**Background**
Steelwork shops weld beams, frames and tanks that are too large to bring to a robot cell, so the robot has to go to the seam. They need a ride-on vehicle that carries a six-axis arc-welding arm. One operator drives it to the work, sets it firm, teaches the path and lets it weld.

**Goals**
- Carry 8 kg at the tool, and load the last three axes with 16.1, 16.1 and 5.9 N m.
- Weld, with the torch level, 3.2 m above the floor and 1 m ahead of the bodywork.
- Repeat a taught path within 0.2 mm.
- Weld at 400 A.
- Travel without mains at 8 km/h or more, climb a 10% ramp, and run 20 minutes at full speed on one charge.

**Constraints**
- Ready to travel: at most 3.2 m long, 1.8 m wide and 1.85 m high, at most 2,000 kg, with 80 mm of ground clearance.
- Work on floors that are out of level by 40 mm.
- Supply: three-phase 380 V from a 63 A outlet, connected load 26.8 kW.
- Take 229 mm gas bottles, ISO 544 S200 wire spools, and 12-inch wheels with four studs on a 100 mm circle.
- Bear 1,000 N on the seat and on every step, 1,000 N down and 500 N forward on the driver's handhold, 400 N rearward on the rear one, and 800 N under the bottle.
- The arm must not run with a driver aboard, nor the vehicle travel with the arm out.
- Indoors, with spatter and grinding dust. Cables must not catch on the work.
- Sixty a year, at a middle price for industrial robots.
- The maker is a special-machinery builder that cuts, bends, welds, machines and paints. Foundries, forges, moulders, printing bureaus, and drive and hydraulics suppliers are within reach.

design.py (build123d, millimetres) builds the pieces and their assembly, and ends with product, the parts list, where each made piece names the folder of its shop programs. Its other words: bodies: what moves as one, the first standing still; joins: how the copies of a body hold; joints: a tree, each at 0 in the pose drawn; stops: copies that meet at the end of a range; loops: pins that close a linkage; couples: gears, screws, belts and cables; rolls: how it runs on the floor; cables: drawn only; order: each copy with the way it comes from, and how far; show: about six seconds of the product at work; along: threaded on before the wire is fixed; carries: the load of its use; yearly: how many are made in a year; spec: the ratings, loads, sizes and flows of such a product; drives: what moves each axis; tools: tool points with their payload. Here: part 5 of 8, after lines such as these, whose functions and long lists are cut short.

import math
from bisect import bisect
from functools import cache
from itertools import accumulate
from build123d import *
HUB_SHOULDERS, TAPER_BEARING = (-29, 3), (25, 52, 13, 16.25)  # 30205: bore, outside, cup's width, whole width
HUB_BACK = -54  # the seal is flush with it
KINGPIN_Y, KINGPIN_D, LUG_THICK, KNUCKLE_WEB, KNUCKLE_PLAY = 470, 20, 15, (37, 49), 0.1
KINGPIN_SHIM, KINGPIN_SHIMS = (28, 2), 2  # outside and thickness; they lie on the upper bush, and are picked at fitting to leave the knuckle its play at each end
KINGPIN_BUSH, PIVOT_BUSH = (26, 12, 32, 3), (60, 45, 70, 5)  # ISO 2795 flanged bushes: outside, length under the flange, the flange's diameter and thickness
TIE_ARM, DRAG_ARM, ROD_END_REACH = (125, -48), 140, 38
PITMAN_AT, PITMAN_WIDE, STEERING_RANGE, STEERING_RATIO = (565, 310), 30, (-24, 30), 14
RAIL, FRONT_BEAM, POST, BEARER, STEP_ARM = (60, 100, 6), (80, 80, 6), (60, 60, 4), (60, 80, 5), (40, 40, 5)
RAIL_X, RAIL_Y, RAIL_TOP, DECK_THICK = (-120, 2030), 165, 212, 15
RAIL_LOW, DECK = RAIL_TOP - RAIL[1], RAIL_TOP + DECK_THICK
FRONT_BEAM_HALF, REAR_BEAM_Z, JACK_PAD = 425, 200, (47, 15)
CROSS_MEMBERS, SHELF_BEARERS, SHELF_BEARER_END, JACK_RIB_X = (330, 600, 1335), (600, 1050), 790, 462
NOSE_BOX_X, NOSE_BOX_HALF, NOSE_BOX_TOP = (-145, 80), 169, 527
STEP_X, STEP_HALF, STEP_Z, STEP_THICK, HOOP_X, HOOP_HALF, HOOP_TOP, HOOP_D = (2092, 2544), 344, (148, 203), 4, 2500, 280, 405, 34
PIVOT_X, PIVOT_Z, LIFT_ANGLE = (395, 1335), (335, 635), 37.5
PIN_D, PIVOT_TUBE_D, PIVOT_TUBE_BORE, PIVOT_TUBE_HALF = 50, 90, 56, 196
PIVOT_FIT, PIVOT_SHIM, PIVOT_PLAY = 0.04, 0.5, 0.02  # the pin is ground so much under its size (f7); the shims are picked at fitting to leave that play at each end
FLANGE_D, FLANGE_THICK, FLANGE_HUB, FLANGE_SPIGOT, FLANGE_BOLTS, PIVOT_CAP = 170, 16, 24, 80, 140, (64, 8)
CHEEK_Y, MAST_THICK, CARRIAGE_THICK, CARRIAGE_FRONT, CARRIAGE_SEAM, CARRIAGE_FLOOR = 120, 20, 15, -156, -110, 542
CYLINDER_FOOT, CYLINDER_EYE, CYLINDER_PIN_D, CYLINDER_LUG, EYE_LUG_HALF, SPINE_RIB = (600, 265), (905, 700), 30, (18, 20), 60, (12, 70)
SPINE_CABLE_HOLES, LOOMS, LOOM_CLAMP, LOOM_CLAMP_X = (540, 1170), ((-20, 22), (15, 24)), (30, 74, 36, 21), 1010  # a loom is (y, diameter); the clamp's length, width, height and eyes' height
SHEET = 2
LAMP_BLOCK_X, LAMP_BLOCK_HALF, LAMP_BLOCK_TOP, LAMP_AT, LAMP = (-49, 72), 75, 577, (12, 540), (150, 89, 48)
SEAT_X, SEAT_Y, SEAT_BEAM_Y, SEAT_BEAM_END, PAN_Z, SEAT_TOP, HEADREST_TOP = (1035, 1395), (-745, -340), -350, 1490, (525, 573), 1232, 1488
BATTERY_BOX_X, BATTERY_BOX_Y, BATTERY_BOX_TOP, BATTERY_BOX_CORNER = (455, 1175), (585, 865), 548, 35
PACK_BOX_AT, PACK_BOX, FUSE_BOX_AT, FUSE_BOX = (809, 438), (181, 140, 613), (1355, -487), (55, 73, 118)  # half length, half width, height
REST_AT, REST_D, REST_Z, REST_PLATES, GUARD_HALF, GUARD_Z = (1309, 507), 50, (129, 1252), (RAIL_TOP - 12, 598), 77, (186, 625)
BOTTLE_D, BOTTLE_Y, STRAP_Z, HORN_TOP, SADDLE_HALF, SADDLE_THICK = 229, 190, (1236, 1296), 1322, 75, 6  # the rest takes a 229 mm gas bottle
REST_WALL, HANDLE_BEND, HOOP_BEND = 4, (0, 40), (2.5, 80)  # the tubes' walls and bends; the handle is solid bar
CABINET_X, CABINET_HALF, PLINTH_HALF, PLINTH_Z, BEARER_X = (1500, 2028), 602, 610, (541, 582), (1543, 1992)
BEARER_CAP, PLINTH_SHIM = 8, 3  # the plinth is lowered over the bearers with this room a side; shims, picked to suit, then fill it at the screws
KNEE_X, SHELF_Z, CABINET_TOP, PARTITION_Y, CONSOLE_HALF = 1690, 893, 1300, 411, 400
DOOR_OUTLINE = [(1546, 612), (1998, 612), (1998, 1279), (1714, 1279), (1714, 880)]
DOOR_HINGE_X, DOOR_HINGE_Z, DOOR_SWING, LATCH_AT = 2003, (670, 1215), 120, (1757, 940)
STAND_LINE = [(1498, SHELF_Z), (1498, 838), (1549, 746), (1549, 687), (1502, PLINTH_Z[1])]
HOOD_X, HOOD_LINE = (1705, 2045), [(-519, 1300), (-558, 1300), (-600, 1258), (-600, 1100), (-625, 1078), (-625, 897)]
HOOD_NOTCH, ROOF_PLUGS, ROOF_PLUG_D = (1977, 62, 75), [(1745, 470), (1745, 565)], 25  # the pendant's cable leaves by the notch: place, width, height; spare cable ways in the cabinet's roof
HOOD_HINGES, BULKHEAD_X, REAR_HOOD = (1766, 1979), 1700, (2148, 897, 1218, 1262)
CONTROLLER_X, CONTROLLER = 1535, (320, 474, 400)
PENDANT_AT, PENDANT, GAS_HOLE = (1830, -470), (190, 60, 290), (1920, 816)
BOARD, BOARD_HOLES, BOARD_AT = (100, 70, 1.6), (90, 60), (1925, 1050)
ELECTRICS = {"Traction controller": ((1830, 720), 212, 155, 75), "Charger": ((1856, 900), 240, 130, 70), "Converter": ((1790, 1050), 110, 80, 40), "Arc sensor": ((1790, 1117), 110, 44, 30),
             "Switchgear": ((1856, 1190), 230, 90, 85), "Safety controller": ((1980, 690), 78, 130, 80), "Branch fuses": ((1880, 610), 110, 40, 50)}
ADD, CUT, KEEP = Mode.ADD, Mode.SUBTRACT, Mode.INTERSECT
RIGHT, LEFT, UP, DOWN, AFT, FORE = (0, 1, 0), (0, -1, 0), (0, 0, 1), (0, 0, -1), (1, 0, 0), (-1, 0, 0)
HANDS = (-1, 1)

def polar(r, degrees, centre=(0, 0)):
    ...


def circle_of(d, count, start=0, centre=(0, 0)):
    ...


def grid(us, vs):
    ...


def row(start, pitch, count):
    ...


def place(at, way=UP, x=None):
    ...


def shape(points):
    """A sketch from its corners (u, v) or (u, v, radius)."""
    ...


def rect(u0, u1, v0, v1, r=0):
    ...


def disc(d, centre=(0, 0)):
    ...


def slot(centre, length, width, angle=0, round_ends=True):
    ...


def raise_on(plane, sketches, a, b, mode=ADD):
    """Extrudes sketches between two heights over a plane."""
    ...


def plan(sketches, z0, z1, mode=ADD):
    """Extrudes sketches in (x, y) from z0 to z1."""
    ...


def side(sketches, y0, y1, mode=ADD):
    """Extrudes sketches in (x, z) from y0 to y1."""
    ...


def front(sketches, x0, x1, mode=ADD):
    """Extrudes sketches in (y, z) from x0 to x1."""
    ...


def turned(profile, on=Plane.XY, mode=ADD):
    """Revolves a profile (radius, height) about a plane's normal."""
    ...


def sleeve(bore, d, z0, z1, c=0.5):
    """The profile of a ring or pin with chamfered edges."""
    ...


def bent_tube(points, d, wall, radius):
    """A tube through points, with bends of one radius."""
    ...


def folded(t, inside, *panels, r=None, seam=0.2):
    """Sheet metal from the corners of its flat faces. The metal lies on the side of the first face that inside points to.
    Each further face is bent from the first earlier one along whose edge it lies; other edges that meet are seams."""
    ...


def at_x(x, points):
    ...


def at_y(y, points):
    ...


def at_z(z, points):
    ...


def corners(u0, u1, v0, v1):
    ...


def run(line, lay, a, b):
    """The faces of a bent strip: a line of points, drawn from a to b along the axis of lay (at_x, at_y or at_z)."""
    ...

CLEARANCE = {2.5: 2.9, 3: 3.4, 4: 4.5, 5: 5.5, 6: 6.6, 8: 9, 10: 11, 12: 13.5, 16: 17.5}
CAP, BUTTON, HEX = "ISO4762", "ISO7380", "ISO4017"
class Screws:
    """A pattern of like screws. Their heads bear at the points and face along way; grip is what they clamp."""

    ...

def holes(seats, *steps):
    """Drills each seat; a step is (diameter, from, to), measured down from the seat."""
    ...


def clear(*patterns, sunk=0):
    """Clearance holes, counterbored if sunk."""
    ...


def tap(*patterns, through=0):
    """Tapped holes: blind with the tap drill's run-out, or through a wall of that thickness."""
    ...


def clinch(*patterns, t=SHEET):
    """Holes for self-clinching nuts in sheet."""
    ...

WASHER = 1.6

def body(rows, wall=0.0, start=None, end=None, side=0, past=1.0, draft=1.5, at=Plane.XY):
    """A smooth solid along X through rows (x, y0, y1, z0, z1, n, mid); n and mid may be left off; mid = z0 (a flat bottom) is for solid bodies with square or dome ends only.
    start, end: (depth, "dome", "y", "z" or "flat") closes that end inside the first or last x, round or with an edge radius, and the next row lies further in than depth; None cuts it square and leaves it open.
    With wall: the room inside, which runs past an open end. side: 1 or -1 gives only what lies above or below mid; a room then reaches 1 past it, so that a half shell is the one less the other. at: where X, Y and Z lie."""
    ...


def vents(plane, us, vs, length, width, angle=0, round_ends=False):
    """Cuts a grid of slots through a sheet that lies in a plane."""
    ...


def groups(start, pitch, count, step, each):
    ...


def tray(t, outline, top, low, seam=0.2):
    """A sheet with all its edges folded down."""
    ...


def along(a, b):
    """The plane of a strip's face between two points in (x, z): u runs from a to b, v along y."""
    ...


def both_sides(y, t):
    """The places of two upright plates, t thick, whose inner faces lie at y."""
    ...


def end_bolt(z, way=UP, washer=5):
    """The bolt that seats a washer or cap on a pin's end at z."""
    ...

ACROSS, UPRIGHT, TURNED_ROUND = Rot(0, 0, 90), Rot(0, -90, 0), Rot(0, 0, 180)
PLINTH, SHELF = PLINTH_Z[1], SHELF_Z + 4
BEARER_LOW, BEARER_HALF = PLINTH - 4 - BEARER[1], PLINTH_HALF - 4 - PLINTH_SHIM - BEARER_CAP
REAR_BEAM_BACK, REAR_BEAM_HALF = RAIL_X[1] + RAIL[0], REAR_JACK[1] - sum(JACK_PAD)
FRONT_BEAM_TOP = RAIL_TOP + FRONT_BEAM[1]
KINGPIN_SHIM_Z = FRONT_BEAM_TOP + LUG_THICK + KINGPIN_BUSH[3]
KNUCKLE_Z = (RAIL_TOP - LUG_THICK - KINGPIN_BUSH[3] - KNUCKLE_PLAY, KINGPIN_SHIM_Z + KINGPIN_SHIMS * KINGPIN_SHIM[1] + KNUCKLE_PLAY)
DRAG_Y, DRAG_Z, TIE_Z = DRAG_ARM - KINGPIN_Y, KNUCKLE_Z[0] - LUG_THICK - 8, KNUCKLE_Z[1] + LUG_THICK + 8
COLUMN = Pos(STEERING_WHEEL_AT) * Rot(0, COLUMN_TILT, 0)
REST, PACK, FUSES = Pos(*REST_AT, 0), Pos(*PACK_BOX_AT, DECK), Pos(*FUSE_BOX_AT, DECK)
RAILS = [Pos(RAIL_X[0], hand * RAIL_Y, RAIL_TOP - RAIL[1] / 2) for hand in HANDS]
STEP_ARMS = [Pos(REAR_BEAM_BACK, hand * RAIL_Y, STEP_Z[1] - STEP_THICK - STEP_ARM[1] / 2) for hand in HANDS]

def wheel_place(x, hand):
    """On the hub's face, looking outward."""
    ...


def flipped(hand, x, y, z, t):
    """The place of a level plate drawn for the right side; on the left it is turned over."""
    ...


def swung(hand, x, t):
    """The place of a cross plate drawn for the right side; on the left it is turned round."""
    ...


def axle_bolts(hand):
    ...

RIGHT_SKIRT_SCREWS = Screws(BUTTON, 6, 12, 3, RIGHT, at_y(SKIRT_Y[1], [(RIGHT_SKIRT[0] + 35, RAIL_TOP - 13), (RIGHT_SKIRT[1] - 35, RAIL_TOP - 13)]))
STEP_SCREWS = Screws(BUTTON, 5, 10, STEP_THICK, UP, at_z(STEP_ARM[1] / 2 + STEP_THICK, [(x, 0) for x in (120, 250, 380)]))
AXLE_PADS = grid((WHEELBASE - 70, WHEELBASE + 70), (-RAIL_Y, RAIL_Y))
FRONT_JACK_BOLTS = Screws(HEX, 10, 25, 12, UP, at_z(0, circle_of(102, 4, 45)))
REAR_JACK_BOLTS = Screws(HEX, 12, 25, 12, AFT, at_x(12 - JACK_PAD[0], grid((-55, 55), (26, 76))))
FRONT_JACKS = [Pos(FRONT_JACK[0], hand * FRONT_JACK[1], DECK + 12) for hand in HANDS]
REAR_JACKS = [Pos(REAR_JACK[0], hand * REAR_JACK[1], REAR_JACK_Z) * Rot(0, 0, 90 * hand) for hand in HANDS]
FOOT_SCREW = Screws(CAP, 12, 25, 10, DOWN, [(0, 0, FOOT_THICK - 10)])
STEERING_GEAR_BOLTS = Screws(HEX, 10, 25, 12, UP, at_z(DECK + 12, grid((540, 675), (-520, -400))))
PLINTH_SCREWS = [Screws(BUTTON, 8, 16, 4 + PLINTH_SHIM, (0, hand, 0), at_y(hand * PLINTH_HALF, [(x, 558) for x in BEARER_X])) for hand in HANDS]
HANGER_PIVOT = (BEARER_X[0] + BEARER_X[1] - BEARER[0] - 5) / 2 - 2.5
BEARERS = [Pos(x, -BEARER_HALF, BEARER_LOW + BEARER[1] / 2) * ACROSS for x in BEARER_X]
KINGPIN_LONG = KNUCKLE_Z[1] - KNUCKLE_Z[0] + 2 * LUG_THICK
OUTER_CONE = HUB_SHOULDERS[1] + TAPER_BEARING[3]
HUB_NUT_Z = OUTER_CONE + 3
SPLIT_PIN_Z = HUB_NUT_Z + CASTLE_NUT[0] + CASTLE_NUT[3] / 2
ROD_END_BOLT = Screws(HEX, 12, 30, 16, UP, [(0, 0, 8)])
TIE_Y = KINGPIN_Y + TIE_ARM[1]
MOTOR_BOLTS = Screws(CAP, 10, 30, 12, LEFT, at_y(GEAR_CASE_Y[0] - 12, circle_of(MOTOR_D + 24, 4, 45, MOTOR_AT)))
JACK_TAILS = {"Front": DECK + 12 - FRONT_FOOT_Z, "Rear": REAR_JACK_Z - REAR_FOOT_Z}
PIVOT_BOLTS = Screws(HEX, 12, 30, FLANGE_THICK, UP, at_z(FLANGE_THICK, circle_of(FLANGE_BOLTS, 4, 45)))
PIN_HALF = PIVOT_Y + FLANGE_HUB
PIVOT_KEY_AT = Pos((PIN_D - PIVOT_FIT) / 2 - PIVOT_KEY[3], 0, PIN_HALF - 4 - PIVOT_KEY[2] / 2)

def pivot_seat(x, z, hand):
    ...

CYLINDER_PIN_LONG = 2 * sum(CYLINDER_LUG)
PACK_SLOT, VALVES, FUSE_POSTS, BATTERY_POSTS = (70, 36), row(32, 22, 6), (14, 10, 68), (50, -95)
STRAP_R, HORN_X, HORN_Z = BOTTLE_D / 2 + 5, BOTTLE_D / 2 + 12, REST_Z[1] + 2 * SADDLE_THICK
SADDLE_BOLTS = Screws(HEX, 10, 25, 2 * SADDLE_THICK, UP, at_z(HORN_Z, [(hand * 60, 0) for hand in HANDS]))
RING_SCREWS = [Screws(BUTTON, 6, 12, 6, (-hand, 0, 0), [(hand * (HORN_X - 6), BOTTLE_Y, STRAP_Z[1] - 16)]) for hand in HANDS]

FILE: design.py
@cache
def make_post_flange():
    with BuildPart() as part:
        plan(rect(-SADDLE_HALF, SADDLE_HALF, -27, 27, 3), REST_Z[1], REST_Z[1] + SADDLE_THICK)
        clear(SADDLE_BOLTS)
    return part.part


@cache
def make_saddle():
    right = [(SADDLE_HALF, -27, 3), (SADDLE_HALF, BOTTLE_Y - 135, 20), (STRAP_R + 16, BOTTLE_Y - 55, 20), (STRAP_R + 16, BOTTLE_Y + 16, 3), (STRAP_R + 0.2, BOTTLE_Y + 16)]
    bay = [(hand * (STRAP_R + 0.2), BOTTLE_Y - STRAP_R - 0.2, STRAP_R) for hand in (1, -1)]
    with BuildPart() as part:
        plan(shape([*right, *bay, *((-x, *p) for x, *p in right[::-1])]), HORN_Z - SADDLE_THICK, HORN_Z)
        clear(SADDLE_BOLTS)
    return part.part


@cache
def make_saddle_horn():
    with BuildPart() as part:
        front(shape([(BOTTLE_Y - 30, HORN_Z), (BOTTLE_Y + 16, HORN_Z), (BOTTLE_Y + 16, HORN_TOP, 3), (BOTTLE_Y - 16, HORN_TOP, 3), (BOTTLE_Y - 16, STRAP_Z[1], 10)]), 0, 6)
        tap(RING_SCREWS[1].seen_from(Pos(HORN_X, 0, 0)), through=6)
    return part.part


@cache
def make_horn_knob():
    with BuildPart() as part:
        turned([(0, 0), (14, 0, 9), (14, 20, 9), (0, 20)])
    return part.part


@cache
def make_bottle_strap():
    # The buckle that draws it tight is not drawn
    with BuildPart() as part:
        turned(sleeve(BOTTLE_D + 1, 2 * STRAP_R, *STRAP_Z, 0), Plane((0, BOTTLE_Y, 0)))
        for hand in HANDS:
            front(rect(BOTTLE_Y - 12, BOTTLE_Y + 12, HORN_Z + 2, STRAP_Z[1]), hand * (STRAP_R - 4), hand * HORN_X)
        clear(*RING_SCREWS, sunk=7)
    return part.part


# ================================================================ Rear step
HOOP_POINTS = [(HOOP_X, y, z) for y, z in ((-HOOP_HALF, STEP_Z[1]), (-HOOP_HALF, HOOP_TOP), (HOOP_HALF, HOOP_TOP), (HOOP_HALF, STEP_Z[1]))]


@cache
def make_rear_step():
    (x0, x1), (low, top) = STEP_X, STEP_Z
    with BuildPart() as part:
        folded(STEP_THICK, DOWN, at_z(top, corners(x0, x1, -STEP_HALF, STEP_HALF)), at_x(x1, corners(-STEP_HALF, STEP_HALF, low, top)), *(at_y(hand * STEP_HALF, [(x0, top), (x1, top), (x1, low), (x0, RAIL_LOW)]) for hand in HANDS))
        plan([disc(13, p[:2]) for p in HOOP_POINTS[::3]], top - STEP_THICK, top, CUT)
        clear(STEP_SCREWS.moved(*STEP_ARMS))
    return part.part


@cache
def make_hoop():
    with BuildPart() as part:
        bent_tube(HOOP_POINTS, HOOP_D, *HOOP_BEND)
    return part.part


# ================================================================ Cabinet
BACK_X = CABINET_X[1] - SHEET
CABINET_OUTLINE = [(CABINET_X[0] + 2, PLINTH), (BACK_X, PLINTH), (BACK_X, CABINET_TOP), (KNEE_X, CABINET_TOP, 4), (KNEE_X, SHELF_Z)]
WELDER_AT, WELDER, TRANSFORMER_AT, TRANSFORMER = (1850, -250), (290, 620, 295), (1830, 235), (330, 250, 290)
WELDER_BACK, WELDER_Z = WELDER_AT[0] + WELDER[0] / 2, PLINTH + WELDER[2] / 2
WELDER_FANS, WELDER_FAN_D, FAN_DUCT = (-445, -235), 190, (-555, -125, 115)  # the duct's sides and half height
WELDER_RECESS, WELDER_SOCKETS = (WELDER_BACK - 110, -105), {"torch": (-60, 660), "work": (-20, 745)}  # its leads plug in at the back, in a recess behind the rear panel
# The cables that pass the shelf: diameter and place
SHELF_CABLES = {"arm": (LOOMS[0][1], 1940, 90), "weld": (6, 1970, 86), "sensor": (4, 1979, 112), "supply": (10, 1952, 134)}
SHELF_ENTRY_AT, SHELF_ENTRY = (1955, 110), (112, 76, 14)  # the cable entry's width, its opening and its height
SHELF_ENTRY_SCREWS = Screws(BUTTON, 5, 25, SHELF_ENTRY[2], UP, at_z(SHELF + SHELF_ENTRY[2], grid(*((v - 48, v + 48) for v in SHELF_ENTRY_AT))))
WELDER_SCREWS = Screws(HEX, 8, 16, 4, DOWN, at_z(PLINTH - 4, grid((WELDER_AT[0] - 95, WELDER_AT[0] + 95), (WELDER_AT[1] - 200, WELDER_AT[1] + 200))))
TRANSFORMER_SCREWS = Screws(HEX, 8, 16, 4, DOWN, at_z(PLINTH - 4, grid((TRANSFORMER_AT[0] - 110, TRANSFORMER_AT[0] + 110), (TRANSFORMER_AT[1] - 90, TRANSFORMER_AT[1] + 90))))
CONTROLLER_BACK = CONTROLLER_X + CONTROLLER[0]
CONTROLLER_SCREWS = Screws(CAP, 6, 12, 4, UP, at_z(SHELF + 4, [(CONTROLLER_BACK + 18, y) for y in (-200, 0, 200)]))
CONTROLLER_FACE = place((CONTROLLER_X, 0, SHELF), FORE, LEFT)
REAR_OPENING = (-575, 385, 885)
REAR_PANEL_SCREWS = Screws(BUTTON, 5, 8, SHEET, AFT, at_x(CABINET_X[1] + SHEET, grid((REAR_OPENING[0] - 12, REAR_OPENING[1] + 12), (610, 735, 860))))
INLET, WORK_SOCKET, GAS_INLET = (place((CABINET_X[1], y, z), AFT) for y, z in ((542, 740), (560, 860), (455, GAS_HOLE[1])))
SOCKET_SCREWS = Screws(BUTTON, 5, 10, 5, UP, at_z(5, [(0, -27), (0, 27)]))
INLET_SCREWS = Screws(BUTTON, 5, 12, 6, UP, at_z(6, grid((-44, 44), (-44, 44))))
HOOD_SCREW = Screws(BUTTON, 5, 8, SHEET, LEFT, [(1881, -CABINET_HALF - SHEET, 878)])
DOOR_HINGES = [Pos(DOOR_HINGE_X, CABINET_HALF + 7, z) for z in DOOR_HINGE_Z]
POST_LEAF_SCREWS, DOOR_LEAF_SCREWS = Screws(BUTTON, 4, 10, 5, RIGHT, at_y(-2, [(15, -17), (15, 17)])), Screws(BUTTON, 4, 8, 3, RIGHT, at_y(-2, [(-15, -17), (-15, 17)]))
HOOD_HINGE_PLACES = [Pos(x, HOOD_LINE[0][0] + 1, CABINET_TOP) for x in HOOD_HINGES]
FLAP_SCREWS, HOOD_RAIL_SCREWS = (Screws(BUTTON, 4, 8, 3, UP, at_z(3, grid((-17, 17), [y]))) for y in (-15, 15))
LATCH = place((LATCH_AT[0], CABINET_HALF + SHEET, LATCH_AT[1]), RIGHT)
LATCH_SCREWS = Screws(BUTTON, 4, 6, SHEET, DOWN, at_z(-SHEET, [(0, -52), (0, 52)]))
TONGUE_Z = (-2 * SHEET - 3.5, -2 * SHEET - 0.5)
TONGUE_SCREW = Screws(BUTTON, 5, 8, 0.1, DOWN, [(0, 0, TONGUE_Z[0])])
BOARD_PLACE = place((BOARD_AT[0], PARTITION_Y + 8, BOARD_AT[1]), RIGHT)
BOARD_SCREWS = Screws(BUTTON, 3, 6, BOARD[2], UP, at_z(BOARD[2], grid(*((-v / 2, v / 2) for v in BOARD_HOLES))))
CABINET_EARTH, DOOR_EARTH = place((1920, PARTITION_Y, 1262), RIGHT), place((1920, CABINET_HALF + SHEET, 1240), LEFT)

# Holes for cables in sheet, each lined with rubber: outline, the sheet's thickness, places on its face
EDGES = {"Plinth edging": (rect(-38, 38, -70, 70, 25), 4, [Pos(1635, 0, PLINTH)]), "Bay edging": (rect(-60, 60, -32, 32, 16), 4, [Pos(1644, 452, PLINTH)]),
         "Partition edging": (slot((0, 0), 126, 58, 90), SHEET, [place((1661, y, 743), way) for y, way in ((PARTITION_Y + SHEET, RIGHT), (CONSOLE_HALF - SHEET, LEFT))]),
         "Signal edging": (slot((0, 0), 90, 36, 90), SHEET, [place((1998, PARTITION_Y + SHEET, 985), RIGHT)]), "Gas edging": (disc(16), SHEET, [place((GAS_HOLE[0], PARTITION_Y + SHEET, GAS_HOLE[1]), RIGHT)]),
         "Battery box edging": (slot((0, 0), 74, 44), SHEET, [place((BATTERY_BOX_X[1] - 70, BATTERY_BOX_Y[0] - SHEET, 470), LEFT)]),
         "Pack box edging": (slot((0, 0), 200, 36), SHEET, [PACK * place((PACK_SLOT[0], -PACK_BOX[1], PACK_SLOT[1]), LEFT)]),
         "Fuse box edging": (slot((0, 0), 44, 18), SHEET, [FUSES * turn * place((-FUSE_BOX[0], 0, FUSE_POSTS[2]), FORE) for turn in (Pos(), TURNED_ROUND)])}


def cable_hole(name, frame=Pos(), k=0):
    outline, t, places = EDGES[name]
    raise_on(Plane(frame.inverse() * places[k]), outline, -t - 0.5, 0.5, CUT)


@cache
def make_edging(name):
    outline, t, _ = EDGES[name]
    grown = lambda by: Face(outline.outer_wire().offset_2d(by))
    with BuildPart() as part:
        plan(grown(3), 0, 1.5)
        plan(outline, -t, 0)
        plan(grown(3), -t - 1.5, -t)
        plan(grown(-1.5), -t - 2, 2, CUT)
    return part.part


def earth_lug(stud, k):
    """The place of a lug on a stud; its barrel points along its x."""
    return stud * Pos(0, 0, SHEET + k) * Rot(0, 0, 180 * k)


@cache
def make_earth_lug():
    with BuildPart() as part:
        plan([disc(12), rect(0, 24, -3.5, 3.5)], 0, 1)
        front(disc(7, (0, 3.5)), 12, 24)
        plan(disc(6.4), 0, 1, CUT)
    return part.part


def unit_place(name):
    x, z = ELECTRICS[name][0]
    return place((x, PARTITION_Y + SHEET, z), RIGHT)


def unit_screws(name):
    _, w, h, _ = ELECTRICS[name]
    return Screws(BUTTON, 5, 8, 4, UP, at_z(4, [(8 - w / 2, h / 2 - 10), (w / 2 - 8, 10 - h / 2)]))


PARTITION_NUTS = [unit_screws(name).moved(unit_place(name)) for name in ELECTRICS]
BACK_WALL_NUTS = [REAR_PANEL_SCREWS, INLET_SCREWS.moved(INLET), SOCKET_SCREWS.moved(WORK_SOCKET, GAS_INLET)]


@cache
def make_plinth():
    with BuildPart() as part:
        tray(4, corners(CABINET_X[0] - 6, CABINET_X[1] + 8, -PLINTH_HALF, PLINTH_HALF), PLINTH, PLINTH_Z[0])
        cable_hole("Plinth edging")
        cable_hole("Bay edging")
        side([slot((s.origin.X, s.origin.Z), 13, CLEARANCE[8]) for s in PLINTH_SCREWS[0].seats], -PLINTH_HALF, PLINTH_HALF, CUT)
        clear(WELDER_SCREWS, TRANSFORMER_SCREWS)
    return part.part

@cache
def make_plinth_shim():
    """It is pushed up from below, astride its screw."""
    with BuildPart() as part:
        side(rect(-18, 18, -17, 13, 3), -PLINTH_SHIM / 2, PLINTH_SHIM / 2)
        side(slot((0, 10), 20 + CLEARANCE[8], CLEARANCE[8], 90), -PLINTH_SHIM, PLINTH_SHIM, CUT)
    return part.part


@cache
def make_partition():
    with BuildPart() as part:
        side(shape(CABINET_OUTLINE), PARTITION_Y, PARTITION_Y + SHEET)
        for name in ("Partition edging", "Signal edging", "Gas edging"):
            cable_hole(name)
        holes([Plane(CABINET_EARTH)], (6, -SHEET, 0))
        clinch(*PARTITION_NUTS)
        holes(BOARD_SCREWS.moved(BOARD_PLACE).seats, (4.2, 0, 12))
    return part.part


@cache
def make_cabinet_front():
    with BuildPart() as part:
        line = [(CABINET_X[0] + 3.2, PLINTH + 1.2), (KNEE_X, SHELF_Z), (KNEE_X, CABINET_TOP), (BACK_X, CABINET_TOP)]
        folded(SHEET, AFT, *(run(line, at_y, PARTITION_Y + SHEET, CABINET_HALF - SHEET)[k] for k in (1, 0, 2)))
        vents(Plane.YZ.offset(KNEE_X), groups(432, 59, 3, 10, 4), (968, 1037), 52, 4, 90)
        plan([disc(ROOF_PLUG_D, p) for p in ROOF_PLUGS], CABINET_TOP - SHEET, CABINET_TOP, CUT)
    return part.part


@cache
def make_roof_plug():
    r = ROOF_PLUG_D / 2
    with BuildPart() as part:
        turned([(0, 0), (r - 2, 0), (r - 2, -SHEET - 2), (r, -SHEET - 2), (r + 1.5, -SHEET), (r, -SHEET), (r, 0), (r + 2.5, 0), (r + 1.5, 1.2), (0, 1.2)])
    return part.part


@cache
def make_door_frame():
    with BuildPart() as part:
        side(shape(CABINET_OUTLINE), CABINET_HALF - SHEET, CABINET_HALF)
        side(Face(shape(DOOR_OUTLINE).outer_wire().offset_2d(-11, Kind.INTERSECTION)), CABINET_HALF - SHEET, CABINET_HALF, CUT)
        side([slot((s.origin.X + 5, s.origin.Z), 34, 12) for s in DOOR_LEAF_SCREWS.moved(*DOOR_HINGES).seats], CABINET_HALF - SHEET, CABINET_HALF, CUT)
        clinch(POST_LEAF_SCREWS.moved(*DOOR_HINGES))
    return part.part


@cache
def make_door():
    with BuildPart() as part:
        side(shape([(*p, 3) for p in DOOR_OUTLINE]), CABINET_HALF, CABINET_HALF + SHEET)
        raise_on(Plane(LATCH), disc(22), -SHEET, 0, CUT)
        clear(LATCH_SCREWS.moved(LATCH))
        clinch(DOOR_LEAF_SCREWS.moved(*DOOR_HINGES))
        holes([Plane(DOOR_EARTH)], (6, -SHEET, 0))
    return part.part


@cache
def make_post_leaf():
    with BuildPart() as part:
        plan(rect(5.5, 23, -7, -2), -25, 25)
        plan([disc(10), rect(0, 8, -5, -2)], -8, 8)
        plan(shape([polar(2, 90 - DOOR_SWING - 180, polar(r, 180 - DOOR_SWING)) for r in (6, 13)] + [(11, 9), (11, -2), (2, -2)]), -8, 8)
        plan(disc(5), -25, 25)
        clear(POST_LEAF_SCREWS)
    return part.part


@cache
def make_door_leaf():
    with BuildPart() as part:
        plan(rect(-23, -5.5, -5, -2), -25, 25)
        for z in (-25, 8.1):
            plan([disc(10), rect(-8, 0, -5, -2)], z, z + 16.9)
        plan(disc(5.1), -25, 25, CUT)
        clear(DOOR_LEAF_SCREWS)
    return part.part


@cache
def make_latch_case():
    with BuildPart() as part:
        plan(slot((0, 0), 137, 30, 90), 0, 8)
        plan(disc(21.8), -4, 0)
        plan(disc(12.1), -4, 8, CUT)
        plan(disc(20) & rect(-10, 10, 0, 10), 2.9, 6.1, CUT)
        tap(LATCH_SCREWS)
    return part.part


@cache
def make_latch_handle():
    with BuildPart() as part:
        plan(slot((0, 0), 118, 19, 90), 8.1, 14)
        plan(disc(12), TONGUE_Z[1], 8.1)
        plan(disc(19.8) & rect(0, 10, 0, 10), 3, 6)
        plan(rect(-4, 4, -4, 4), TONGUE_Z[0] + 0.1, TONGUE_Z[1])
        tap(TONGUE_SCREW)
    return part.part


@cache
def make_latch_tongue():
    with BuildPart() as part:
        plan(rect(-46, 11, -10, 10, 6), *TONGUE_Z)
        plan(rect(-4.1, 4.1, -4.1, 4.1), *TONGUE_Z, CUT)
    return part.part


@cache
def make_back_wall():
    half, top, (y0, y1, lintel) = CABINET_HALF, CABINET_TOP, REAR_OPENING
    with BuildPart() as part:
        front(shape([(-half, PLINTH), (y0, PLINTH), (y0, lintel, 10), (y1, lintel, 10), (y1, PLINTH), (half, PLINTH), (half, top),
                     (HOOD_LINE[0][0] + 2, top), (HOOD_LINE[0][0] + 2, top - 40), (-CONSOLE_HALF - 20, top - 40, 10), (-CONSOLE_HALF - 20, SHELF), (-half, SHELF)]), BACK_X, CABINET_X[1])
        front([rect(40 - CONSOLE_HALF, CONSOLE_HALF - 40, SHELF + 60, REAR_HOOD[2], 20)], BACK_X, CABINET_X[1], CUT)
        holes([Plane(INLET)], (89, 0, SHEET))
        holes([Plane(WORK_SOCKET), Plane(GAS_INLET)], (31, 0, SHEET))
        clinch(*BACK_WALL_NUTS)
    return part.part


@cache
def make_rear_panel():
    """The welder blows out through the slots on the left; fresh air comes in through those on the right, past the transformer. Six screws free it, and the welder's sockets behind it."""
    y0, y1, lintel = REAR_OPENING
    with BuildPart() as part:
        front(rect(y0 - 24, y1 + 24, PLINTH + 2, lintel + 6, 5), CABINET_X[1], CABINET_X[1] + SHEET)
        levels = row(WELDER_Z - 104, 13, 17)
        vents(Plane.YZ.offset(CABINET_X[1]), row(FAN_DUCT[0] + 57.5, 105, 4), levels, 97, 8)
        vents(Plane.YZ.offset(CABINET_X[1]), row(y1 - 70, -115, 4), levels, 107, 8)
        clear(REAR_PANEL_SCREWS)
    return part.part


@cache
def make_fan_duct():
    """It leads the air from the welder's fans to the rear panel, so that none goes back into the bay."""
    y0, y1, half = FAN_DUCT
    outline = corners(y0, y1, WELDER_Z - half, WELDER_Z + half)
    with BuildPart() as part:
        folded(SHEET, AFT, at_x(WELDER_BACK + 1.5, outline), *run([*outline, outline[0]], at_x, WELDER_BACK + 1.5, CABINET_X[1]))
        front([disc(WELDER_FAN_D + 4, (y, WELDER_Z)) for y in WELDER_FANS], WELDER_BACK, WELDER_BACK + 5, CUT)
    return part.part


@cache
def make_rear_hood():
    x, low, high, top = REAR_HOOD
    with BuildPart() as part:
        folded(SHEET, FORE, *run([(x, low), (x, high), (CABINET_X[1] + 0.7, top)], at_y, -CONSOLE_HALF, CONSOLE_HALF),
               *(at_y(hand * CONSOLE_HALF, [(x, low), (x, high), (CABINET_X[1], top + 0.26), (CABINET_X[1], low + 20)]) for hand in HANDS))
    return part.part


@cache
def make_left_wall():
    y, foot, knee = -CABINET_HALF, (CABINET_X[0] + 3.2, PLINTH + 1.2), (KNEE_X, SHELF_Z - 1)
    with BuildPart() as part:
        folded(SHEET, RIGHT, at_y(y, [foot, (foot[0] + 12, PLINTH), (BACK_X, PLINTH), (BACK_X, SHELF_Z), (KNEE_X + 12, SHELF_Z), knee]), *run([foot, knee], at_y, y, y + 50))
        clinch(HOOD_SCREW)
    return part.part


@cache
def make_stand_side():
    with BuildPart() as part:
        side(shape([STAND_LINE[0], *((*p, 4) for p in STAND_LINE[1:4]), STAND_LINE[4], (BULKHEAD_X - SHEET, PLINTH), (BULKHEAD_X - SHEET, SHELF_Z)]), 0, SHEET)
        cable_hole("Partition edging", Pos(0, CONSOLE_HALF - SHEET, 0), 1)
    return part.part


@cache
def make_stand_front():
    with BuildPart() as part:
        line = [*STAND_LINE[:4], (STAND_LINE[4][0] + 0.4, PLINTH + 0.85)]
        folded(SHEET, AFT, *(run(line, at_y, SHEET - CONSOLE_HALF, CONSOLE_HALF - SHEET)[k] for k in (3, 2, 1, 0)))
        vents(along(*STAND_LINE[1:3]), [42], row(-255, 10, 52), 44, 4)
    return part.part


@cache
def make_shelf():
    x, half = STAND_LINE[0][0], CONSOLE_HALF
    with BuildPart() as part:
        plan(shape([(x, -half), (BULKHEAD_X, -half), (BULKHEAD_X, -CABINET_HALF), (BACK_X, -CABINET_HALF), (BACK_X, PARTITION_Y), (x + 200, PARTITION_Y), (x + 200, half), (x, half)]), SHELF_Z, SHELF)
        plan(Pos(*SHELF_ENTRY_AT) * rect(*(hand * SHELF_ENTRY[1] / 2 for hand in HANDS * 2), 8), SHELF_Z, SHELF, CUT)
        clinch(CONTROLLER_SCREWS, SHELF_ENTRY_SCREWS, t=4)
    return part.part


@cache
def make_shelf_entry():
    """A split frame on a gasket, whose slit rubber inserts close round each cable: it shuts the transformer's bay against fingers, dust and rain. Frame and inserts are drawn as one"""
    wide, opening, high = SHELF_ENTRY
    square = lambda w, r: Pos(*SHELF_ENTRY_AT) * rect(-w / 2, w / 2, -w / 2, w / 2, r)
    with BuildPart() as part:
        plan(square(wide, 8), SHELF, SHELF + high)
        plan(square(opening, 8), SHELF + high, SHELF + high + 3)
        plan([disc(d, at) for d, *at in SHELF_CABLES.values()], SHELF, SHELF + high + 3, CUT)
        clear(SHELF_ENTRY_SCREWS)
    return part.part


@cache
def make_pendant_pocket():
    a, b = (v / 2 + SHEET + 1.5 for v in PENDANT[:2])
    outline = corners(-a, a, -b, b)
    with BuildPart() as part:
        folded(SHEET, UP, at_z(0, outline), *run([*outline, outline[0]], at_z, 0, 45))
    return part.part


@cache
def make_pendant():
    w, deep, high = PENDANT
    with BuildPart() as part:
        side(rect(-w / 2, w / 2, 0, high, 16), -deep / 2, deep / 2)
        chamfer([e for f in part.faces().filter_by(Axis.Y) for e in f.edges()], 4)
        side([rect(-70, 70, 150, 255, 4), rect(-70, 70, 55, 135, 4)], -deep / 2, 2 - deep / 2, CUT)
        plan(disc(30, (55, 0)), high, high + 16)
    return part.part


@cache
def make_bulkhead():
    inner, top = -CONTROLLER[1] / 2 - 4, CABINET_TOP - SHEET
    with BuildPart() as part:
        front(shape([(-CONSOLE_HALF, PLINTH), (SHEET - CABINET_HALF, PLINTH), (SHEET - CABINET_HALF, SHELF), *HOOD_LINE[:1:-1], (HOOD_LINE[1][0] - 2, top), (inner, top), (inner, SHELF), (-CONSOLE_HALF, SHELF)]), BULKHEAD_X - SHEET, BULKHEAD_X)
        vents(Plane.YZ.offset(BULKHEAD_X), row(-608, 11, 14), [1028], 50, 4, 90)
    return part.part


HOOD_RAIL_Y = -433


@cache
def make_hood_rail():
    with BuildPart() as part:
        plan(rect(BULKHEAD_X - SHEET, BACK_X, HOOD_LINE[0][0] + 2, HOOD_RAIL_Y), CABINET_TOP - SHEET, CABINET_TOP)
        clinch(HOOD_RAIL_SCREWS.moved(*HOOD_HINGE_PLACES))
    return part.part


@cache
def make_top_frame():
    inner, x = -CONTROLLER[1] / 2 - 4, CONTROLLER_BACK + 75
    with BuildPart() as part:
        plan(shape([(BULKHEAD_X - SHEET, HOOD_RAIL_Y), (BACK_X, HOOD_RAIL_Y), (BACK_X, PARTITION_Y), (x, PARTITION_Y), (x, inner, 10), (BULKHEAD_X - SHEET, inner)]), CABINET_TOP - SHEET, CABINET_TOP)
        plan(rect(BULKHEAD_X + 60, x - 20, HOOD_RAIL_Y + 35, inner - 35, 10), CABINET_TOP - SHEET, CABINET_TOP, CUT)
    return part.part


@cache
def make_hood():
    (x0, x1), (y, low), wall = HOOD_X, HOOD_LINE[-1], -CABINET_HALF - SHEET
    tab, (notch, wide, high) = HOOD_SCREW.seats[0].origin.X, HOOD_NOTCH
    with BuildPart() as part:
        folded(SHEET, RIGHT, *(run([*HOOD_LINE, (wall, low)], at_x, x0, x1)[k] for k in (4, 3, 2, 1, 0, 5)), at_y(wall, corners(tab - 14, tab + 14, low - 30, low)))
        vents(Plane.XZ.offset(-HOOD_LINE[2][0]), row(1750, 10.2, 16), (1138, 1206), 48, 4, 90)
        vents(Plane.XZ.offset(-y), row(1744, 10.2, 27), [1026], 48, 4, 90)
        vents(Plane.XZ.offset(-y), row(1744, 10.2, 19), [967], 48, 4, 90)
        side(slot((notch, low), 2 * high, wide, 90), y - 1, y + SHEET, CUT)
        plan(rect(notch - wide / 2, x1, y - 1, wall + 1), low - 1, low + 2 * SHEET, CUT)
        raise_on(Plane.XZ.offset(-HOOD_LINE[2][0]), [disc(4.5, p) for p in circle_of(60, 5, 90, (1971, 1203))], -3, 1, CUT)
        clear(HOOD_SCREW)
        clinch(FLAP_SCREWS.moved(*HOOD_HINGE_PLACES))
    return part.part


@cache
def make_hood_tray():
    y = HOOD_LINE[2][0]
    with BuildPart() as part:
        plan(shape([(1912, y), (1912, y - 48, 16), (HOOD_X[1], y - 48, 16), (HOOD_X[1], y)]), 1140, 1144)
        plan(slot((1978, y - 24), 105, 28), 1140, 1144, CUT)
    return part.part


@cache
def make_hood_hinge():
    with BuildPart() as part:
        plan(rect(-27, 27, -23, 23, 3), 0, 3)
        front(disc(9, (0, 4.5)), -27, 27)
        clear(FLAP_SCREWS, HOOD_RAIL_SCREWS)
    return part.part


@cache
def make_mains_inlet():
    """Recessed CEE inlet, five poles, 63 A."""
    with BuildPart() as part:
        plan(rect(-54, 54, -54, 54, 8), 0, 6)
        turned([(0, -90), (33, -90), (33, -66), (44, -66), (44, 0), (0, 0)])
        plan(disc(78), -58, 6, CUT)
        plan([disc(9, p) for p in circle_of(40, 5)], -58, -17)
        clear(INLET_SCREWS)
    return part.part


@cache
def make_work_socket():
    """Welding socket for a 13 mm bayonet plug."""
    with BuildPart() as part:
        plan(slot((0, 0), 74, 40, 90), 0, 5)
        plan(disc(30), -36, 0)
        plan(disc(13), -22, 5, CUT)
        clear(SOCKET_SCREWS)
    return part.part


@cache
def make_gas_inlet():
    """Recessed quick coupling for a 7.2 mm plug, with a tail for 6 mm hose."""
    with BuildPart() as part:
        plan(slot((0, 0), 74, 40, 90), 0, 5)
        plan(disc(30), -22, 0)
        plan(disc(7), -36, -22)
        holes([Plane.XY], (12, -5, 16), (4, 0, 36))
        clear(SOCKET_SCREWS)
    return part.part


@cache
def make_electric_unit(name):
    _, w, h, deep = ELECTRICS[name]
    with BuildPart() as part:
        plan(rect(-w / 2, w / 2, -h / 2, h / 2, 4), 0, 4)
        plan(rect(17 - w / 2, w / 2 - 17, -h / 2, h / 2, 5), 4, deep - 12)
        if name == "Switchgear":
            plan([rect(x - 8, x + 8, -20, 20) for x in row(-81, 18, 10)], deep - 12, deep)
        elif name == "Traction controller":
            plan([disc(18, (x, -45)) for x in row(-70, 35, 5)], deep - 12, deep)
        else:
            plan([rect(x - 1.5, x + 1.5, 4 - h / 2, h / 2 - 4) for x in row(25 - w / 2, 12, int((w - 38) / 12))], deep - 12, deep)
        clear(unit_screws(name))
    return part.part


@cache
def make_data_board():
    with BuildPart() as part:
        plan(rect(-BOARD[0] / 2, BOARD[0] / 2, -BOARD[1] / 2, BOARD[1] / 2), 0, BOARD[2])
        holes(BOARD_SCREWS.seats, (3.2, 0, BOARD[2]))
    return part.part


@cache
def make_standoff():
    with BuildPart() as part:
        turned(sleeve(3, 4.2, 0, 8, 0))
    return part.part


@cache
def make_welder():
    """It draws air through louvres in its front and its right end, and blows it out at the back."""
    (x, y), (w, long, high), (wall, left) = WELDER_AT, WELDER, WELDER_RECESS
    with BuildPart() as part:
        front(rect(y - long / 2, y + long / 2, PLINTH, PLINTH + high, 10), x - w / 2 + 8, WELDER_BACK)
        plan(rect(wall, WELDER_BACK, left, y + long / 2), PLINTH + 30, PLINTH + high, CUT)
        front([disc(30, p) for p in WELDER_SOCKETS.values()], wall, wall + 12)
        front([disc(WELDER_FAN_D, (v, WELDER_Z)) for v in WELDER_FANS], WELDER_BACK - 6, WELDER_BACK, CUT)
        levels = row(PLINTH + 50, 24, 9)
        front([slot((y - 50, z), 320, 12) for z in levels[:6]], x - w / 2 + 8, x - w / 2 + 12, CUT)
        side([slot((x - 52, z), 130, 12) for z in levels], y + long / 2 - 4, y + long / 2, CUT)
        tap(WELDER_SCREWS)
    return part.part


@cache
def make_transformer():
    """In a louvred steel case, with its terminals and fuses in a closed box on top."""
    (x, y), (long, w, high) = TRANSFORMER_AT, TRANSFORMER
    with BuildPart() as part:
        plan(rect(x - long / 2, x + long / 2, y - w / 2, y + w / 2, 6), PLINTH, PLINTH + high - 20)
        plan(rect(x - 80, x + 80, y - 40, y + 40, 4), PLINTH + high - 20, PLINTH + high)
        for end in (x - long / 2, x + long / 2 - 3):
            front([slot((y, z), w - 70, 8) for z in row(PLINTH + 40, 24, 9)], end, end + 3, CUT)
        tap(TRANSFORMER_SCREWS)
    return part.part


# On the controller's door: u runs to the driver's left, v up from the shelf
FAN_AT, STOP_AT, KEY_AT, MAIN_SWITCH_AT, DOOR_CATCH_AT = (-135, 239), (78, 328), (-26, 328), (152, 318), (-46, 117)
FAN_SCREWS = Screws(BUTTON, 4, 10, 2, UP, at_z(4, circle_of(148.5, 4, 45, FAN_AT)))  # 120 mm fan, holes at 105 mm


@cache
def make_controller():
    deep, wide, high = CONTROLLER
    with BuildPart() as part:
        plan(rect(-wide / 2, wide / 2, 0, high, 3), -deep, -26)
        plan(rect(2 - wide / 2, wide / 2 - 2, 2, high - 2), -26, -24)
        plan(rect(-wide / 2, wide / 2, 0, high, 3), -24, 0)
        plan(rect(FAN_AT[0] - 72, FAN_AT[0] + 72, FAN_AT[1] - 68, FAN_AT[1] + 68, 3), 0, 2)
        plan([disc(7, (FAN_AT[0] + u, FAN_AT[1] + v)) for u, v in grid((-65, 65), (-61, 61))], 2, 3.5)
        front([*(disc(10, p) for p in ((65, -125), (24, -111), (12, -125), (24, -46))), disc(20, (372, -113)), disc(24, (361, -52))], -wide / 2 - 2, -wide / 2)
        plan(disc(116, FAN_AT), -22, 2, CUT)
        plan([rect(u, u + 4, v, v + 27) for u, v in grid(row(-201, 7, 19), (101, 343))], -3, 0, CUT)
        plan([rect(-wide / 2 - 8, -wide / 2, v, v + 60, 2) for v in (30, 310)], -40, -10)
        plan(disc(24, (189, 199)), 0, 6)
        plan(rect(-220, 220, 0, 4), -deep - 32, -deep)
        plan([disc(22, p) for p in (STOP_AT, KEY_AT, DOOR_CATCH_AT)], -30, 0, CUT)
        tap(FAN_SCREWS)
        clear(CONTROLLER_SCREWS.seen_from(CONTROLLER_FACE))
    return part.part


@cache
def make_controller_panel():
    with BuildPart() as part:
        plan(shape([(-50, 277), (198, 277), (198, 359), (121, 359), (121, 381), (-50, 381)]), 0, 2)
        turned(sleeve(0, 62, 2, 20, 3), Plane((*MAIN_SWITCH_AT, 0)))
        plan(slot(MAIN_SWITCH_AT, 54, 16, 90), 20, 44)
        plan(rect(12, 42, 312, 344, 3), 2, 10)
        plan([disc(6, p) for p in (*grid((-43, 114), (284, 374)), *grid([191], (284, 352)))], 2, 3.5)
        plan([disc(22.3, p) for p in (STOP_AT, KEY_AT)], 0, 2, CUT)
    return part.part


@cache
def make_door_catch():
    with BuildPart() as part:
        plan(rect(DOOR_CATCH_AT[0] - 22, DOOR_CATCH_AT[0] + 22, DOOR_CATCH_AT[1] - 21, DOOR_CATCH_AT[1] + 21, 3), 0, 10)
        plan(disc(22, DOOR_CATCH_AT), -26, 0)
    return part.part


@cache
def make_stop_ring():
    with BuildPart() as part:
        turned(sleeve(22.3, 60, 2, 4, 0), Plane((*STOP_AT, 0)))
    return part.part


@cache
def make_stop_button():
    with BuildPart() as part:
        turned([(0, -26), (11, -26), (11, 4), (14, 4), (14, 20), (20, 20), (20, 36, 6), (0, 36)], Plane((*STOP_AT, 0)))
    return part.part


@cache
def make_mode_switch():
    with BuildPart() as part:
        turned([(0, -26), (11, -26), (11, 2), (16, 2), (16, 10), (14, 10), (14, 30, 2), (0, 30)], Plane((*KEY_AT, 0)))
        plan(slot(KEY_AT, 20, 3, 90), 30, 48)
    return part.part


@cache
def make_fan():
    with BuildPart() as part:
        plan(disc(115.6, FAN_AT), -22, -19)
        plan(disc(44, FAN_AT), -19, 2)
        plan([slot(polar(36, a, FAN_AT), 38, 3, a + 25, False) for a in row(0, 40, 9)], -19, -4)
    return part.part


@cache
def make_fan_guard():
    with BuildPart() as part:
        plan([*(slot(FAN_AT, 148, 4, a) for a in (45, 135)), disc(36, FAN_AT), *(disc(10, tuple(s.origin)[:2]) for s in FAN_SCREWS.seats)], 2, 4)
        for d in (62, 88, 114):
            turned(sleeve(d - 2, d + 2, 2, 4, 0), Plane((*FAN_AT, 0)))
        clear(FAN_SCREWS)
    return part.part


# ================================================================ Putting it together
PLACES, BODIES, JOINS, GROUPS, FASTENERS = {}, {"frame": []}, [], [], {}
HERE = Location()


class Build:
    """Steps of assembly. Places and ways are given in its frame; what it takes moves with its body unless another is named."""

    def __init__(self, name, body="frame", frame=HERE):
        self.name, self.body, self.frame, self.steps = name, body, frame, []

    def copy(self, piece, at, body=None):
        PLACES.setdefault(piece, []).append(self.frame * at)
        BODIES.setdefault(body or self.body, []).append(name := f"{piece}-{len(PLACES[piece])}")
        return name

    def world(self, way):
        return [round(v, 5) + 0.0 for v in (self.frame * Pos(way)).position - self.frame.position]

    def step(self, copies, way, travel):
        """way: where it comes from, a list of moves from its place outward, or a word for what is laid in place."""
        how = {"in_place": way} if isinstance(way, str) else {"path": [self.world(w) for w in way]} if isinstance(way, list) else {"from": self.world(way), "travel": travel}
        self.steps.append({"put": copies, **(how if self.steps else {})})

    def put(self, piece, at=HERE, way=UP, travel=300, body=None, **joins):
        name = self.copy(piece, at, body)
        self.step([name], way, travel)
        JOINS.extend([name, other, kind] for kind, others in joins.items() for other in ([others] if isinstance(others, str) else others))
        return name

    def unit(self, at, way, travel, *parts):
        """The parts of one bought unit: each a piece, (piece, body) or (piece, body, its place in the unit)."""
        parts = [(p, None) if isinstance(p, str) else p for p in parts]
        names = [self.copy(piece, at * (inner[0] if inner else HERE), body) for piece, body, *inner in parts]
        self.step(names, way, travel)
        return names

    def screw(self, *patterns, body=None, then=None):
        """then: further moves on the way out, for screws that go in one by one."""
        for p in patterns:
            piece = {CAP: "Cap screw", BUTTON: "Button screw", HEX: "Bolt"}[p.kind] + f" M{p.d}x{p.length}"
            FASTENERS[piece] = {"bought": f"{p.kind} M{p.d}x{p.length}"}
            for s in p.seats * (then is not None):
                self.step([self.copy(piece, s.location, body)], [tuple(s.z_dir * (p.length + 2)), *then], None)
            for way in dict.fromkeys(tuple(round(v, 5) + 0.0 for v in s.z_dir) for s in p.seats * (then is None)):
                self.step([self.copy(piece, s.location, body) for s in p.seats if (s.z_dir - Vector(way)).length < 1e-3], way, p.length + 15)

    def dowel(self, dowels, into, body=None):
        piece = f"Dowel {dowels.d}x{dowels.length}"
        FASTENERS[piece] = {"bought": f"ISO2338 {dowels.d}x{dowels.length}"}
        for s in dowels.seats:
            self.put(piece, s.offset(-dowels.sunk).location, tuple(s.z_dir), dowels.length + 5, body, press=into)

    def fit(self, build, way=UP, travel=300):
        GROUPS.append({"group": build.name, "steps": build.steps})
        self.step([f"@{build.name}"], way, travel)

    def cover(self, piece, at, way, travel, screws):
        """A sintered cover, with an insert melted in for each of its screws."""
        cover = Build(piece.lower(), self.body, self.frame)
        shell = cover.put(piece, at)
        for s in screws.seats:
            cover.put("Insert", s.offset(-screws.grip).location, tuple(s.z_dir), 20, press=shell)
        self.fit(cover, way, travel)

    def sheet(self, piece, at, way, travel, *patterns, t=SHEET, earth=None, **joins):
        """A sheet, with a nut clinched in behind each of its screws, and its earth stud."""
        sheet = Build(f"{piece.lower()} {len(PLACES.get(piece, [])) + 1}", self.body, self.frame)
        name = sheet.put(piece, at, **joins)
        for p, s in ((p, s) for p in patterns for s in p.seats):
            sheet.put(f"Clinch nut M{p.d}", place(s.offset(-p.grip - t).origin, -s.z_dir), tuple(-s.z_dir), 15, press=name)
        if earth:
            sheet.put("Earth stud", earth, tuple(-Plane(earth).z_dir), 25, press=name)
        self.fit(sheet, way, travel)
        return name

    def earth(self, stud, lugs):
        """Cable lugs on an earth stud, under a lock nut."""
        out = tuple(Plane(stud).z_dir)
        for k in range(lugs):
            self.put("Earth lug", earth_lug(stud, k), out, 25)
        self.put("Lock nut M6", stud * Pos(0, 0, SHEET + lugs), out, 25)

    def edge(self, *names):
        for name in names:
            for at in EDGES[name][2]:
                self.put(name, at, tuple(Plane(at).z_dir), 9)

    def pad(self, screws, wall):
        """Foam washers, stuck to a box round the holes of its lid's screws."""
        for s in screws.seats:
            self.put("Lid washer", s.offset(-screws.grip).location, tuple(s.z_dir), 3, glue=wall)

    def screw_on_washers(self, screws):
        self.step([self.copy("Large washer", s.offset(-WASHER).location) for s in screws.seats], tuple(screws.seats[0].z_dir), 20)
        self.screw(screws)

    def end_washer(self, at, z, way, piece="Pin washer", thick=5, body=None):
        bolt = end_bolt(z, way, thick).moved(at)
        self.put(piece, bolt.seats[0].offset(-thick).location, tuple(bolt.seats[0].z_dir), 40, body)
        self.screw(bolt, body=body)


SIDES = {-1: "left", 1: "right"}
outward = lambda hand: (0, hand, 0)
carrier = Build("carrier")

def weld_frame(b):
    rail_z = RAIL_TOP - RAIL[1] / 2
    left = b.put("Rail", RAILS[0])
    members = [b.put("Cross member", Pos(x, RAIL[0] / 2 - RAIL_Y, rail_z) * ACROSS, RIGHT, weld=left) for x in CROSS_MEMBERS]
    rails = [left, b.put("Rail", RAILS[1], RIGHT, weld=members)]
    front_beam = b.put("Front beam", Pos(0, -FRONT_BEAM_HALF, RAIL_TOP + FRONT_BEAM[1] / 2) * ACROSS, weld=rails)
    rear_beam = b.put("Rear beam", Pos(RAIL_X[1] + RAIL[0] / 2, -REAR_BEAM_HALF, REAR_BEAM_Z) * ACROSS, AFT, weld=rails)
    for x in SHELF_BEARERS:
        b.put("Shelf bearer", Pos(x, RAIL_Y + RAIL[0] / 2, RAIL_TOP - POST[1] / 2) * ACROSS, RIGHT, weld=rails[1])
    deck = b.put("Deck", weld=rails)
    for s in RIGHT_SKIRT_SCREWS.seats:
        b.put("Skirt lug", Pos(s.offset(-RIGHT_SKIRT_SCREWS.grip).origin), DOWN, 40, weld=deck)
    supports, posts, cheeks = [], [], []
    for k, hand in enumerate(HANDS):
        out = outward(hand)
        b.put("Jack rib", swung(hand, JACK_RIB_X, 15), out, 500, weld=[rails[k], deck])
        for z, way in ((FRONT_BEAM_TOP, UP), (RAIL_TOP - LUG_THICK, DOWN)):
            b.put("Kingpin lug", flipped(hand, 0, KINGPIN_Y, z, LUG_THICK), out, weld=front_beam)
        nose = b.put("Nose side", both_sides(NOSE_BOX_HALF - 10, 10)[k], weld=[rails[k], front_beam])
        for x in (LAMP_BLOCK_X[0], LAMP_BLOCK_X[1] - 8):
            b.put("Nose gusset", swung(hand, x, 8), out, weld=nose)
        b.put("Jack pad", both_sides(REAR_BEAM_HALF, JACK_PAD[1])[k], out, 60, weld=rear_beam)
        b.put("Step arm", STEP_ARMS[k], AFT, weld=rear_beam)
        for x, y in AXLE_PADS[k::2]:
            b.put("Axle pad", Pos(x, y, RAIL_TOP), weld=rails[k])
        supports.append(b.put("Rear support", both_sides(RAIL_Y - 5, 10)[k], weld=[rails[k], rear_beam]))
        posts.append(b.put("Cabinet post", Pos(BEARER_X[0], hand * RAIL_Y, RAIL_TOP) * UPRIGHT, weld=rails[k]))
        b.put("Cylinder foot lug", both_sides(*CYLINDER_LUG)[k], weld=deck)
        cheeks.append(b.put("Mast cheek", both_sides(CHEEK_Y, MAST_THICK)[k], UP, 600, weld=deck))
    b.put("Mast web", Pos(PIVOT_X[1] + 75, 0, 0), AFT, weld=[deck, *cheeks])
    tubes = [b.put("Pivot tube", place((PIVOT_X[1], 0, z), RIGHT), RIGHT, 500, weld=cheeks) for z in PIVOT_Z]
    for x, at, under, turn in zip(BEARER_X, BEARERS, (posts, supports), (HERE, Pos(2 * HANGER_PIVOT + 5, 0, 0) * TURNED_ROUND)):
        bearer = b.put("Cabinet bearer", at, weld=under)
        for k, hand in enumerate(HANDS):
            b.put("Bearer cap", Pos(x, 0, 0) * both_sides(BEARER_HALF, BEARER_CAP)[k], outward(hand), 60, weld=bearer)
        for piece in ("Left hanger", "Right hanger"):
            b.put(piece, turn, [(-3, 0, 0), (0, 0, -150)], weld=bearer)
    post = b.put("Seat post", Pos(SEAT_BEAM_END - RAIL[1] / 2 - 8, SEAT_BEAM_Y, DECK) * UPRIGHT, LEFT, weld=deck)
    beam = b.put("Seat beam", Pos(SEAT_X[0] + 4, SEAT_BEAM_Y, PAN_Z[1] - RAIL[1] / 2), weld=post)
    b.put("Tube cap", Pos(SEAT_X[0], SEAT_BEAM_Y, PAN_Z[1] - RAIL[1] / 2), FORE, 60, weld=beam)
    b.put("Seat pan", HERE, LEFT, weld=beam)
    return tubes


def press_pivot_bushes(b, x, tubes):
    for (z, tube), hand in grid(zip(PIVOT_Z, tubes), HANDS):
        b.put("Pivot bush", place((x, hand * PIVOT_TUBE_HALF, z), outward(hand)), outward(hand), 80, press=tube)


def fit_steering(b):
    for k, hand in enumerate(HANDS):
        name, out, hub = SIDES[hand], outward(hand), wheel_place(0, hand)
        b.put("Kingpin bush", Pos(0, hand * KINGPIN_Y, FRONT_BEAM_TOP + LUG_THICK), UP, 40, press=f"Kingpin lug-{2 * k + 1}")
        b.put("Kingpin bush", place((0, hand * KINGPIN_Y, RAIL_TOP - LUG_THICK), DOWN), DOWN, 40, press=f"Kingpin lug-{2 * k + 2}")
        knuckle = Build(f"{name} knuckle", f"{name} knuckle")
        web = knuckle.put("Knuckle web", both_sides(KINGPIN_Y + KNUCKLE_WEB[0], KNUCKLE_WEB[1] - KNUCKLE_WEB[0])[k])
        knuckle.put("Stub axle", hub, outward(-hand), 120, weld=web)
        knuckle.put("Track arm", flipped(hand, 0, KINGPIN_Y, KNUCKLE_Z[1], LUG_THICK), UP, 60, weld=web)
        knuckle.put("Drag arm" if hand < 0 else "Knuckle foot", flipped(hand, 0, KINGPIN_Y, KNUCKLE_Z[0] - LUG_THICK, LUG_THICK), DOWN, 60, weld=web)
        b.fit(knuckle, out)
        for z in row(KINGPIN_SHIM_Z, KINGPIN_SHIM[1], KINGPIN_SHIMS):
            b.put("Kingpin shim", Pos(0, hand * KINGPIN_Y, z), FORE, 60, knuckle.body)
        pin = Pos(0, hand * KINGPIN_Y, KNUCKLE_Z[1] + LUG_THICK)
        b.put("Kingpin", pin, UP, 170, knuckle.body)
        b.end_washer(pin, 0, UP, body=knuckle.body)
        b.end_washer(pin, -KINGPIN_LONG, DOWN, body=knuckle.body)
        wheel = Build(f"{name} hub", f"{name} front wheel")
        seat = wheel.put("Front hub", hub)
        races = [hub * place((0, 0, z), way) for z, way in zip(HUB_SHOULDERS, (DOWN, UP))]
        for race, way in zip(races, (-hand, hand)):
            wheel.unit(race, outward(way), 60, "Bearing cup", ("Bearing cone", knuckle.body))
            JOINS.append([f"Bearing cup-{len(PLACES['Bearing cup'])}", seat, "press"])
        wheel.put("Hub seal", hub * Pos(0, 0, HUB_BACK), outward(-hand), 30, press=seat)
        b.fit(wheel, out, 150)
        for piece, z in (("Hub washer", OUTER_CONE), ("Hub nut", HUB_NUT_Z)):
            b.put(piece, hub * Pos(0, 0, z), out, 40, knuckle.body)
        b.put("Split pin", hub * Pos(0, 0, SPLIT_PIN_Z), tuple(Plane(hub).x_dir), 40, knuckle.body)
    b.unit(HERE, UP, 400, "Steering box", ("Steering shaft", "steering wheel", COLUMN), ("Pitman arm", "pitman arm"))
    b.screw(STEERING_GEAR_BOLTS)
    ties = [place((TIE_ARM[0], hand * TIE_Y, TIE_Z), UP, outward(-hand)) for hand in HANDS]
    drags = [place((0, DRAG_Y, DRAG_Z), DOWN, AFT), place((PITMAN_AT[0], DRAG_Y, DRAG_Z), RIGHT, FORE)]
    for name, ends, owners, way in (("tie rod", ties, ("left knuckle", "right knuckle"), UP), ("drag link", drags, ("left knuckle", "pitman arm"), [(0, 0, -3), (-150, 0, 0), (0, 0, -120)])):
        rod = Build(name, name)
        rod.put(name.capitalize(), ends[0])
        for end, owner in zip(ends, owners):
            joint, stud = Build(f"{name} end on {owner}", name), Plane(end).x_dir
            joint.unit(end, UP, 0, "Rod end", ("Rod end ball", owner))
            joint.put("Lock nut", end * place((ROD_END_REACH, 0, 0), FORE), tuple(stud), 30)
            rod.fit(joint, tuple(-stud), 40)
        b.fit(rod, way, 900)
        for end, owner in zip(ends, owners):
            b.screw(ROD_END_BOLT.moved(end), body=owner)


def fit_drive_and_jacks(b):
    axle = Build("drive axle")
    axle.unit(HERE, UP, 0, "Axle case", ("Half shafts", "rear wheels"), ("Axle input", "traction rotor"))
    axle.unit(HERE, LEFT, 100, "Traction stator", ("Traction rotor", "traction rotor"))
    axle.screw(MOTOR_BOLTS, then=[])
    b.fit(axle, [(0, 0, 12), (-30, 0, 0), (0, 0, 700)])
    for hand in HANDS:
        b.screw(axle_bolts(hand), then=[(0, 200 * hand, 0), (0, 0, 600)])
    for end, places, bolts in (("Front", FRONT_JACKS, FRONT_JACK_BOLTS), ("Rear", REAR_JACKS, REAR_JACK_BOLTS)):
        for at, hand in zip(places, HANDS):
            body, foot = f"{SIDES[hand]} {end.lower()} jack", at * Pos(0, 0, -JACK_TAILS[end])
            b.unit(at, UP, 200, f"{end} jack barrel", (f"{end} jack rod", body))
            b.screw(bolts.moved(at))
            b.put("Jack foot", foot, DOWN, 40, body)
            b.screw(FOOT_SCREW.moved(foot), body=body)


def pin_pivot(b, x, z, body):
    pin = place((x, 0, z), RIGHT)
    b.put("Pivot pin", pin, RIGHT, 560, body)
    for hand in HANDS:
        b.put("Pivot shim", place((x, hand * (PIVOT_TUBE_HALF + PIVOT_BUSH[3] + PIVOT_PLAY), z), outward(hand)), [(0, 53 * hand, 0), (0, 0, 600)], body=body)
        if hand > 0:
            b.put("Pivot key", pin * PIVOT_KEY_AT, AFT, 15, body)
        b.put("Pivot flange", pivot_seat(x, z, hand), [(0, 53 * hand, 0), (0, 0, 600)], body=body)
        b.screw(PIVOT_BOLTS.moved(pivot_seat(x, z, hand)), body=body)
        b.end_washer(place((x, 0, z), outward(hand)), PIN_HALF, UP, "Pivot cap", PIVOT_CAP[1], body)


def pin_cylinder(b, eye, body):
    at = place((eye[0], -sum(CYLINDER_LUG), eye[1]), LEFT)
    b.put("Cylinder pin", at, LEFT, 280, body)
    b.end_washer(at, 0, UP, body=body)
    b.end_washer(at, -CYLINDER_PIN_LONG, DOWN, body=body)
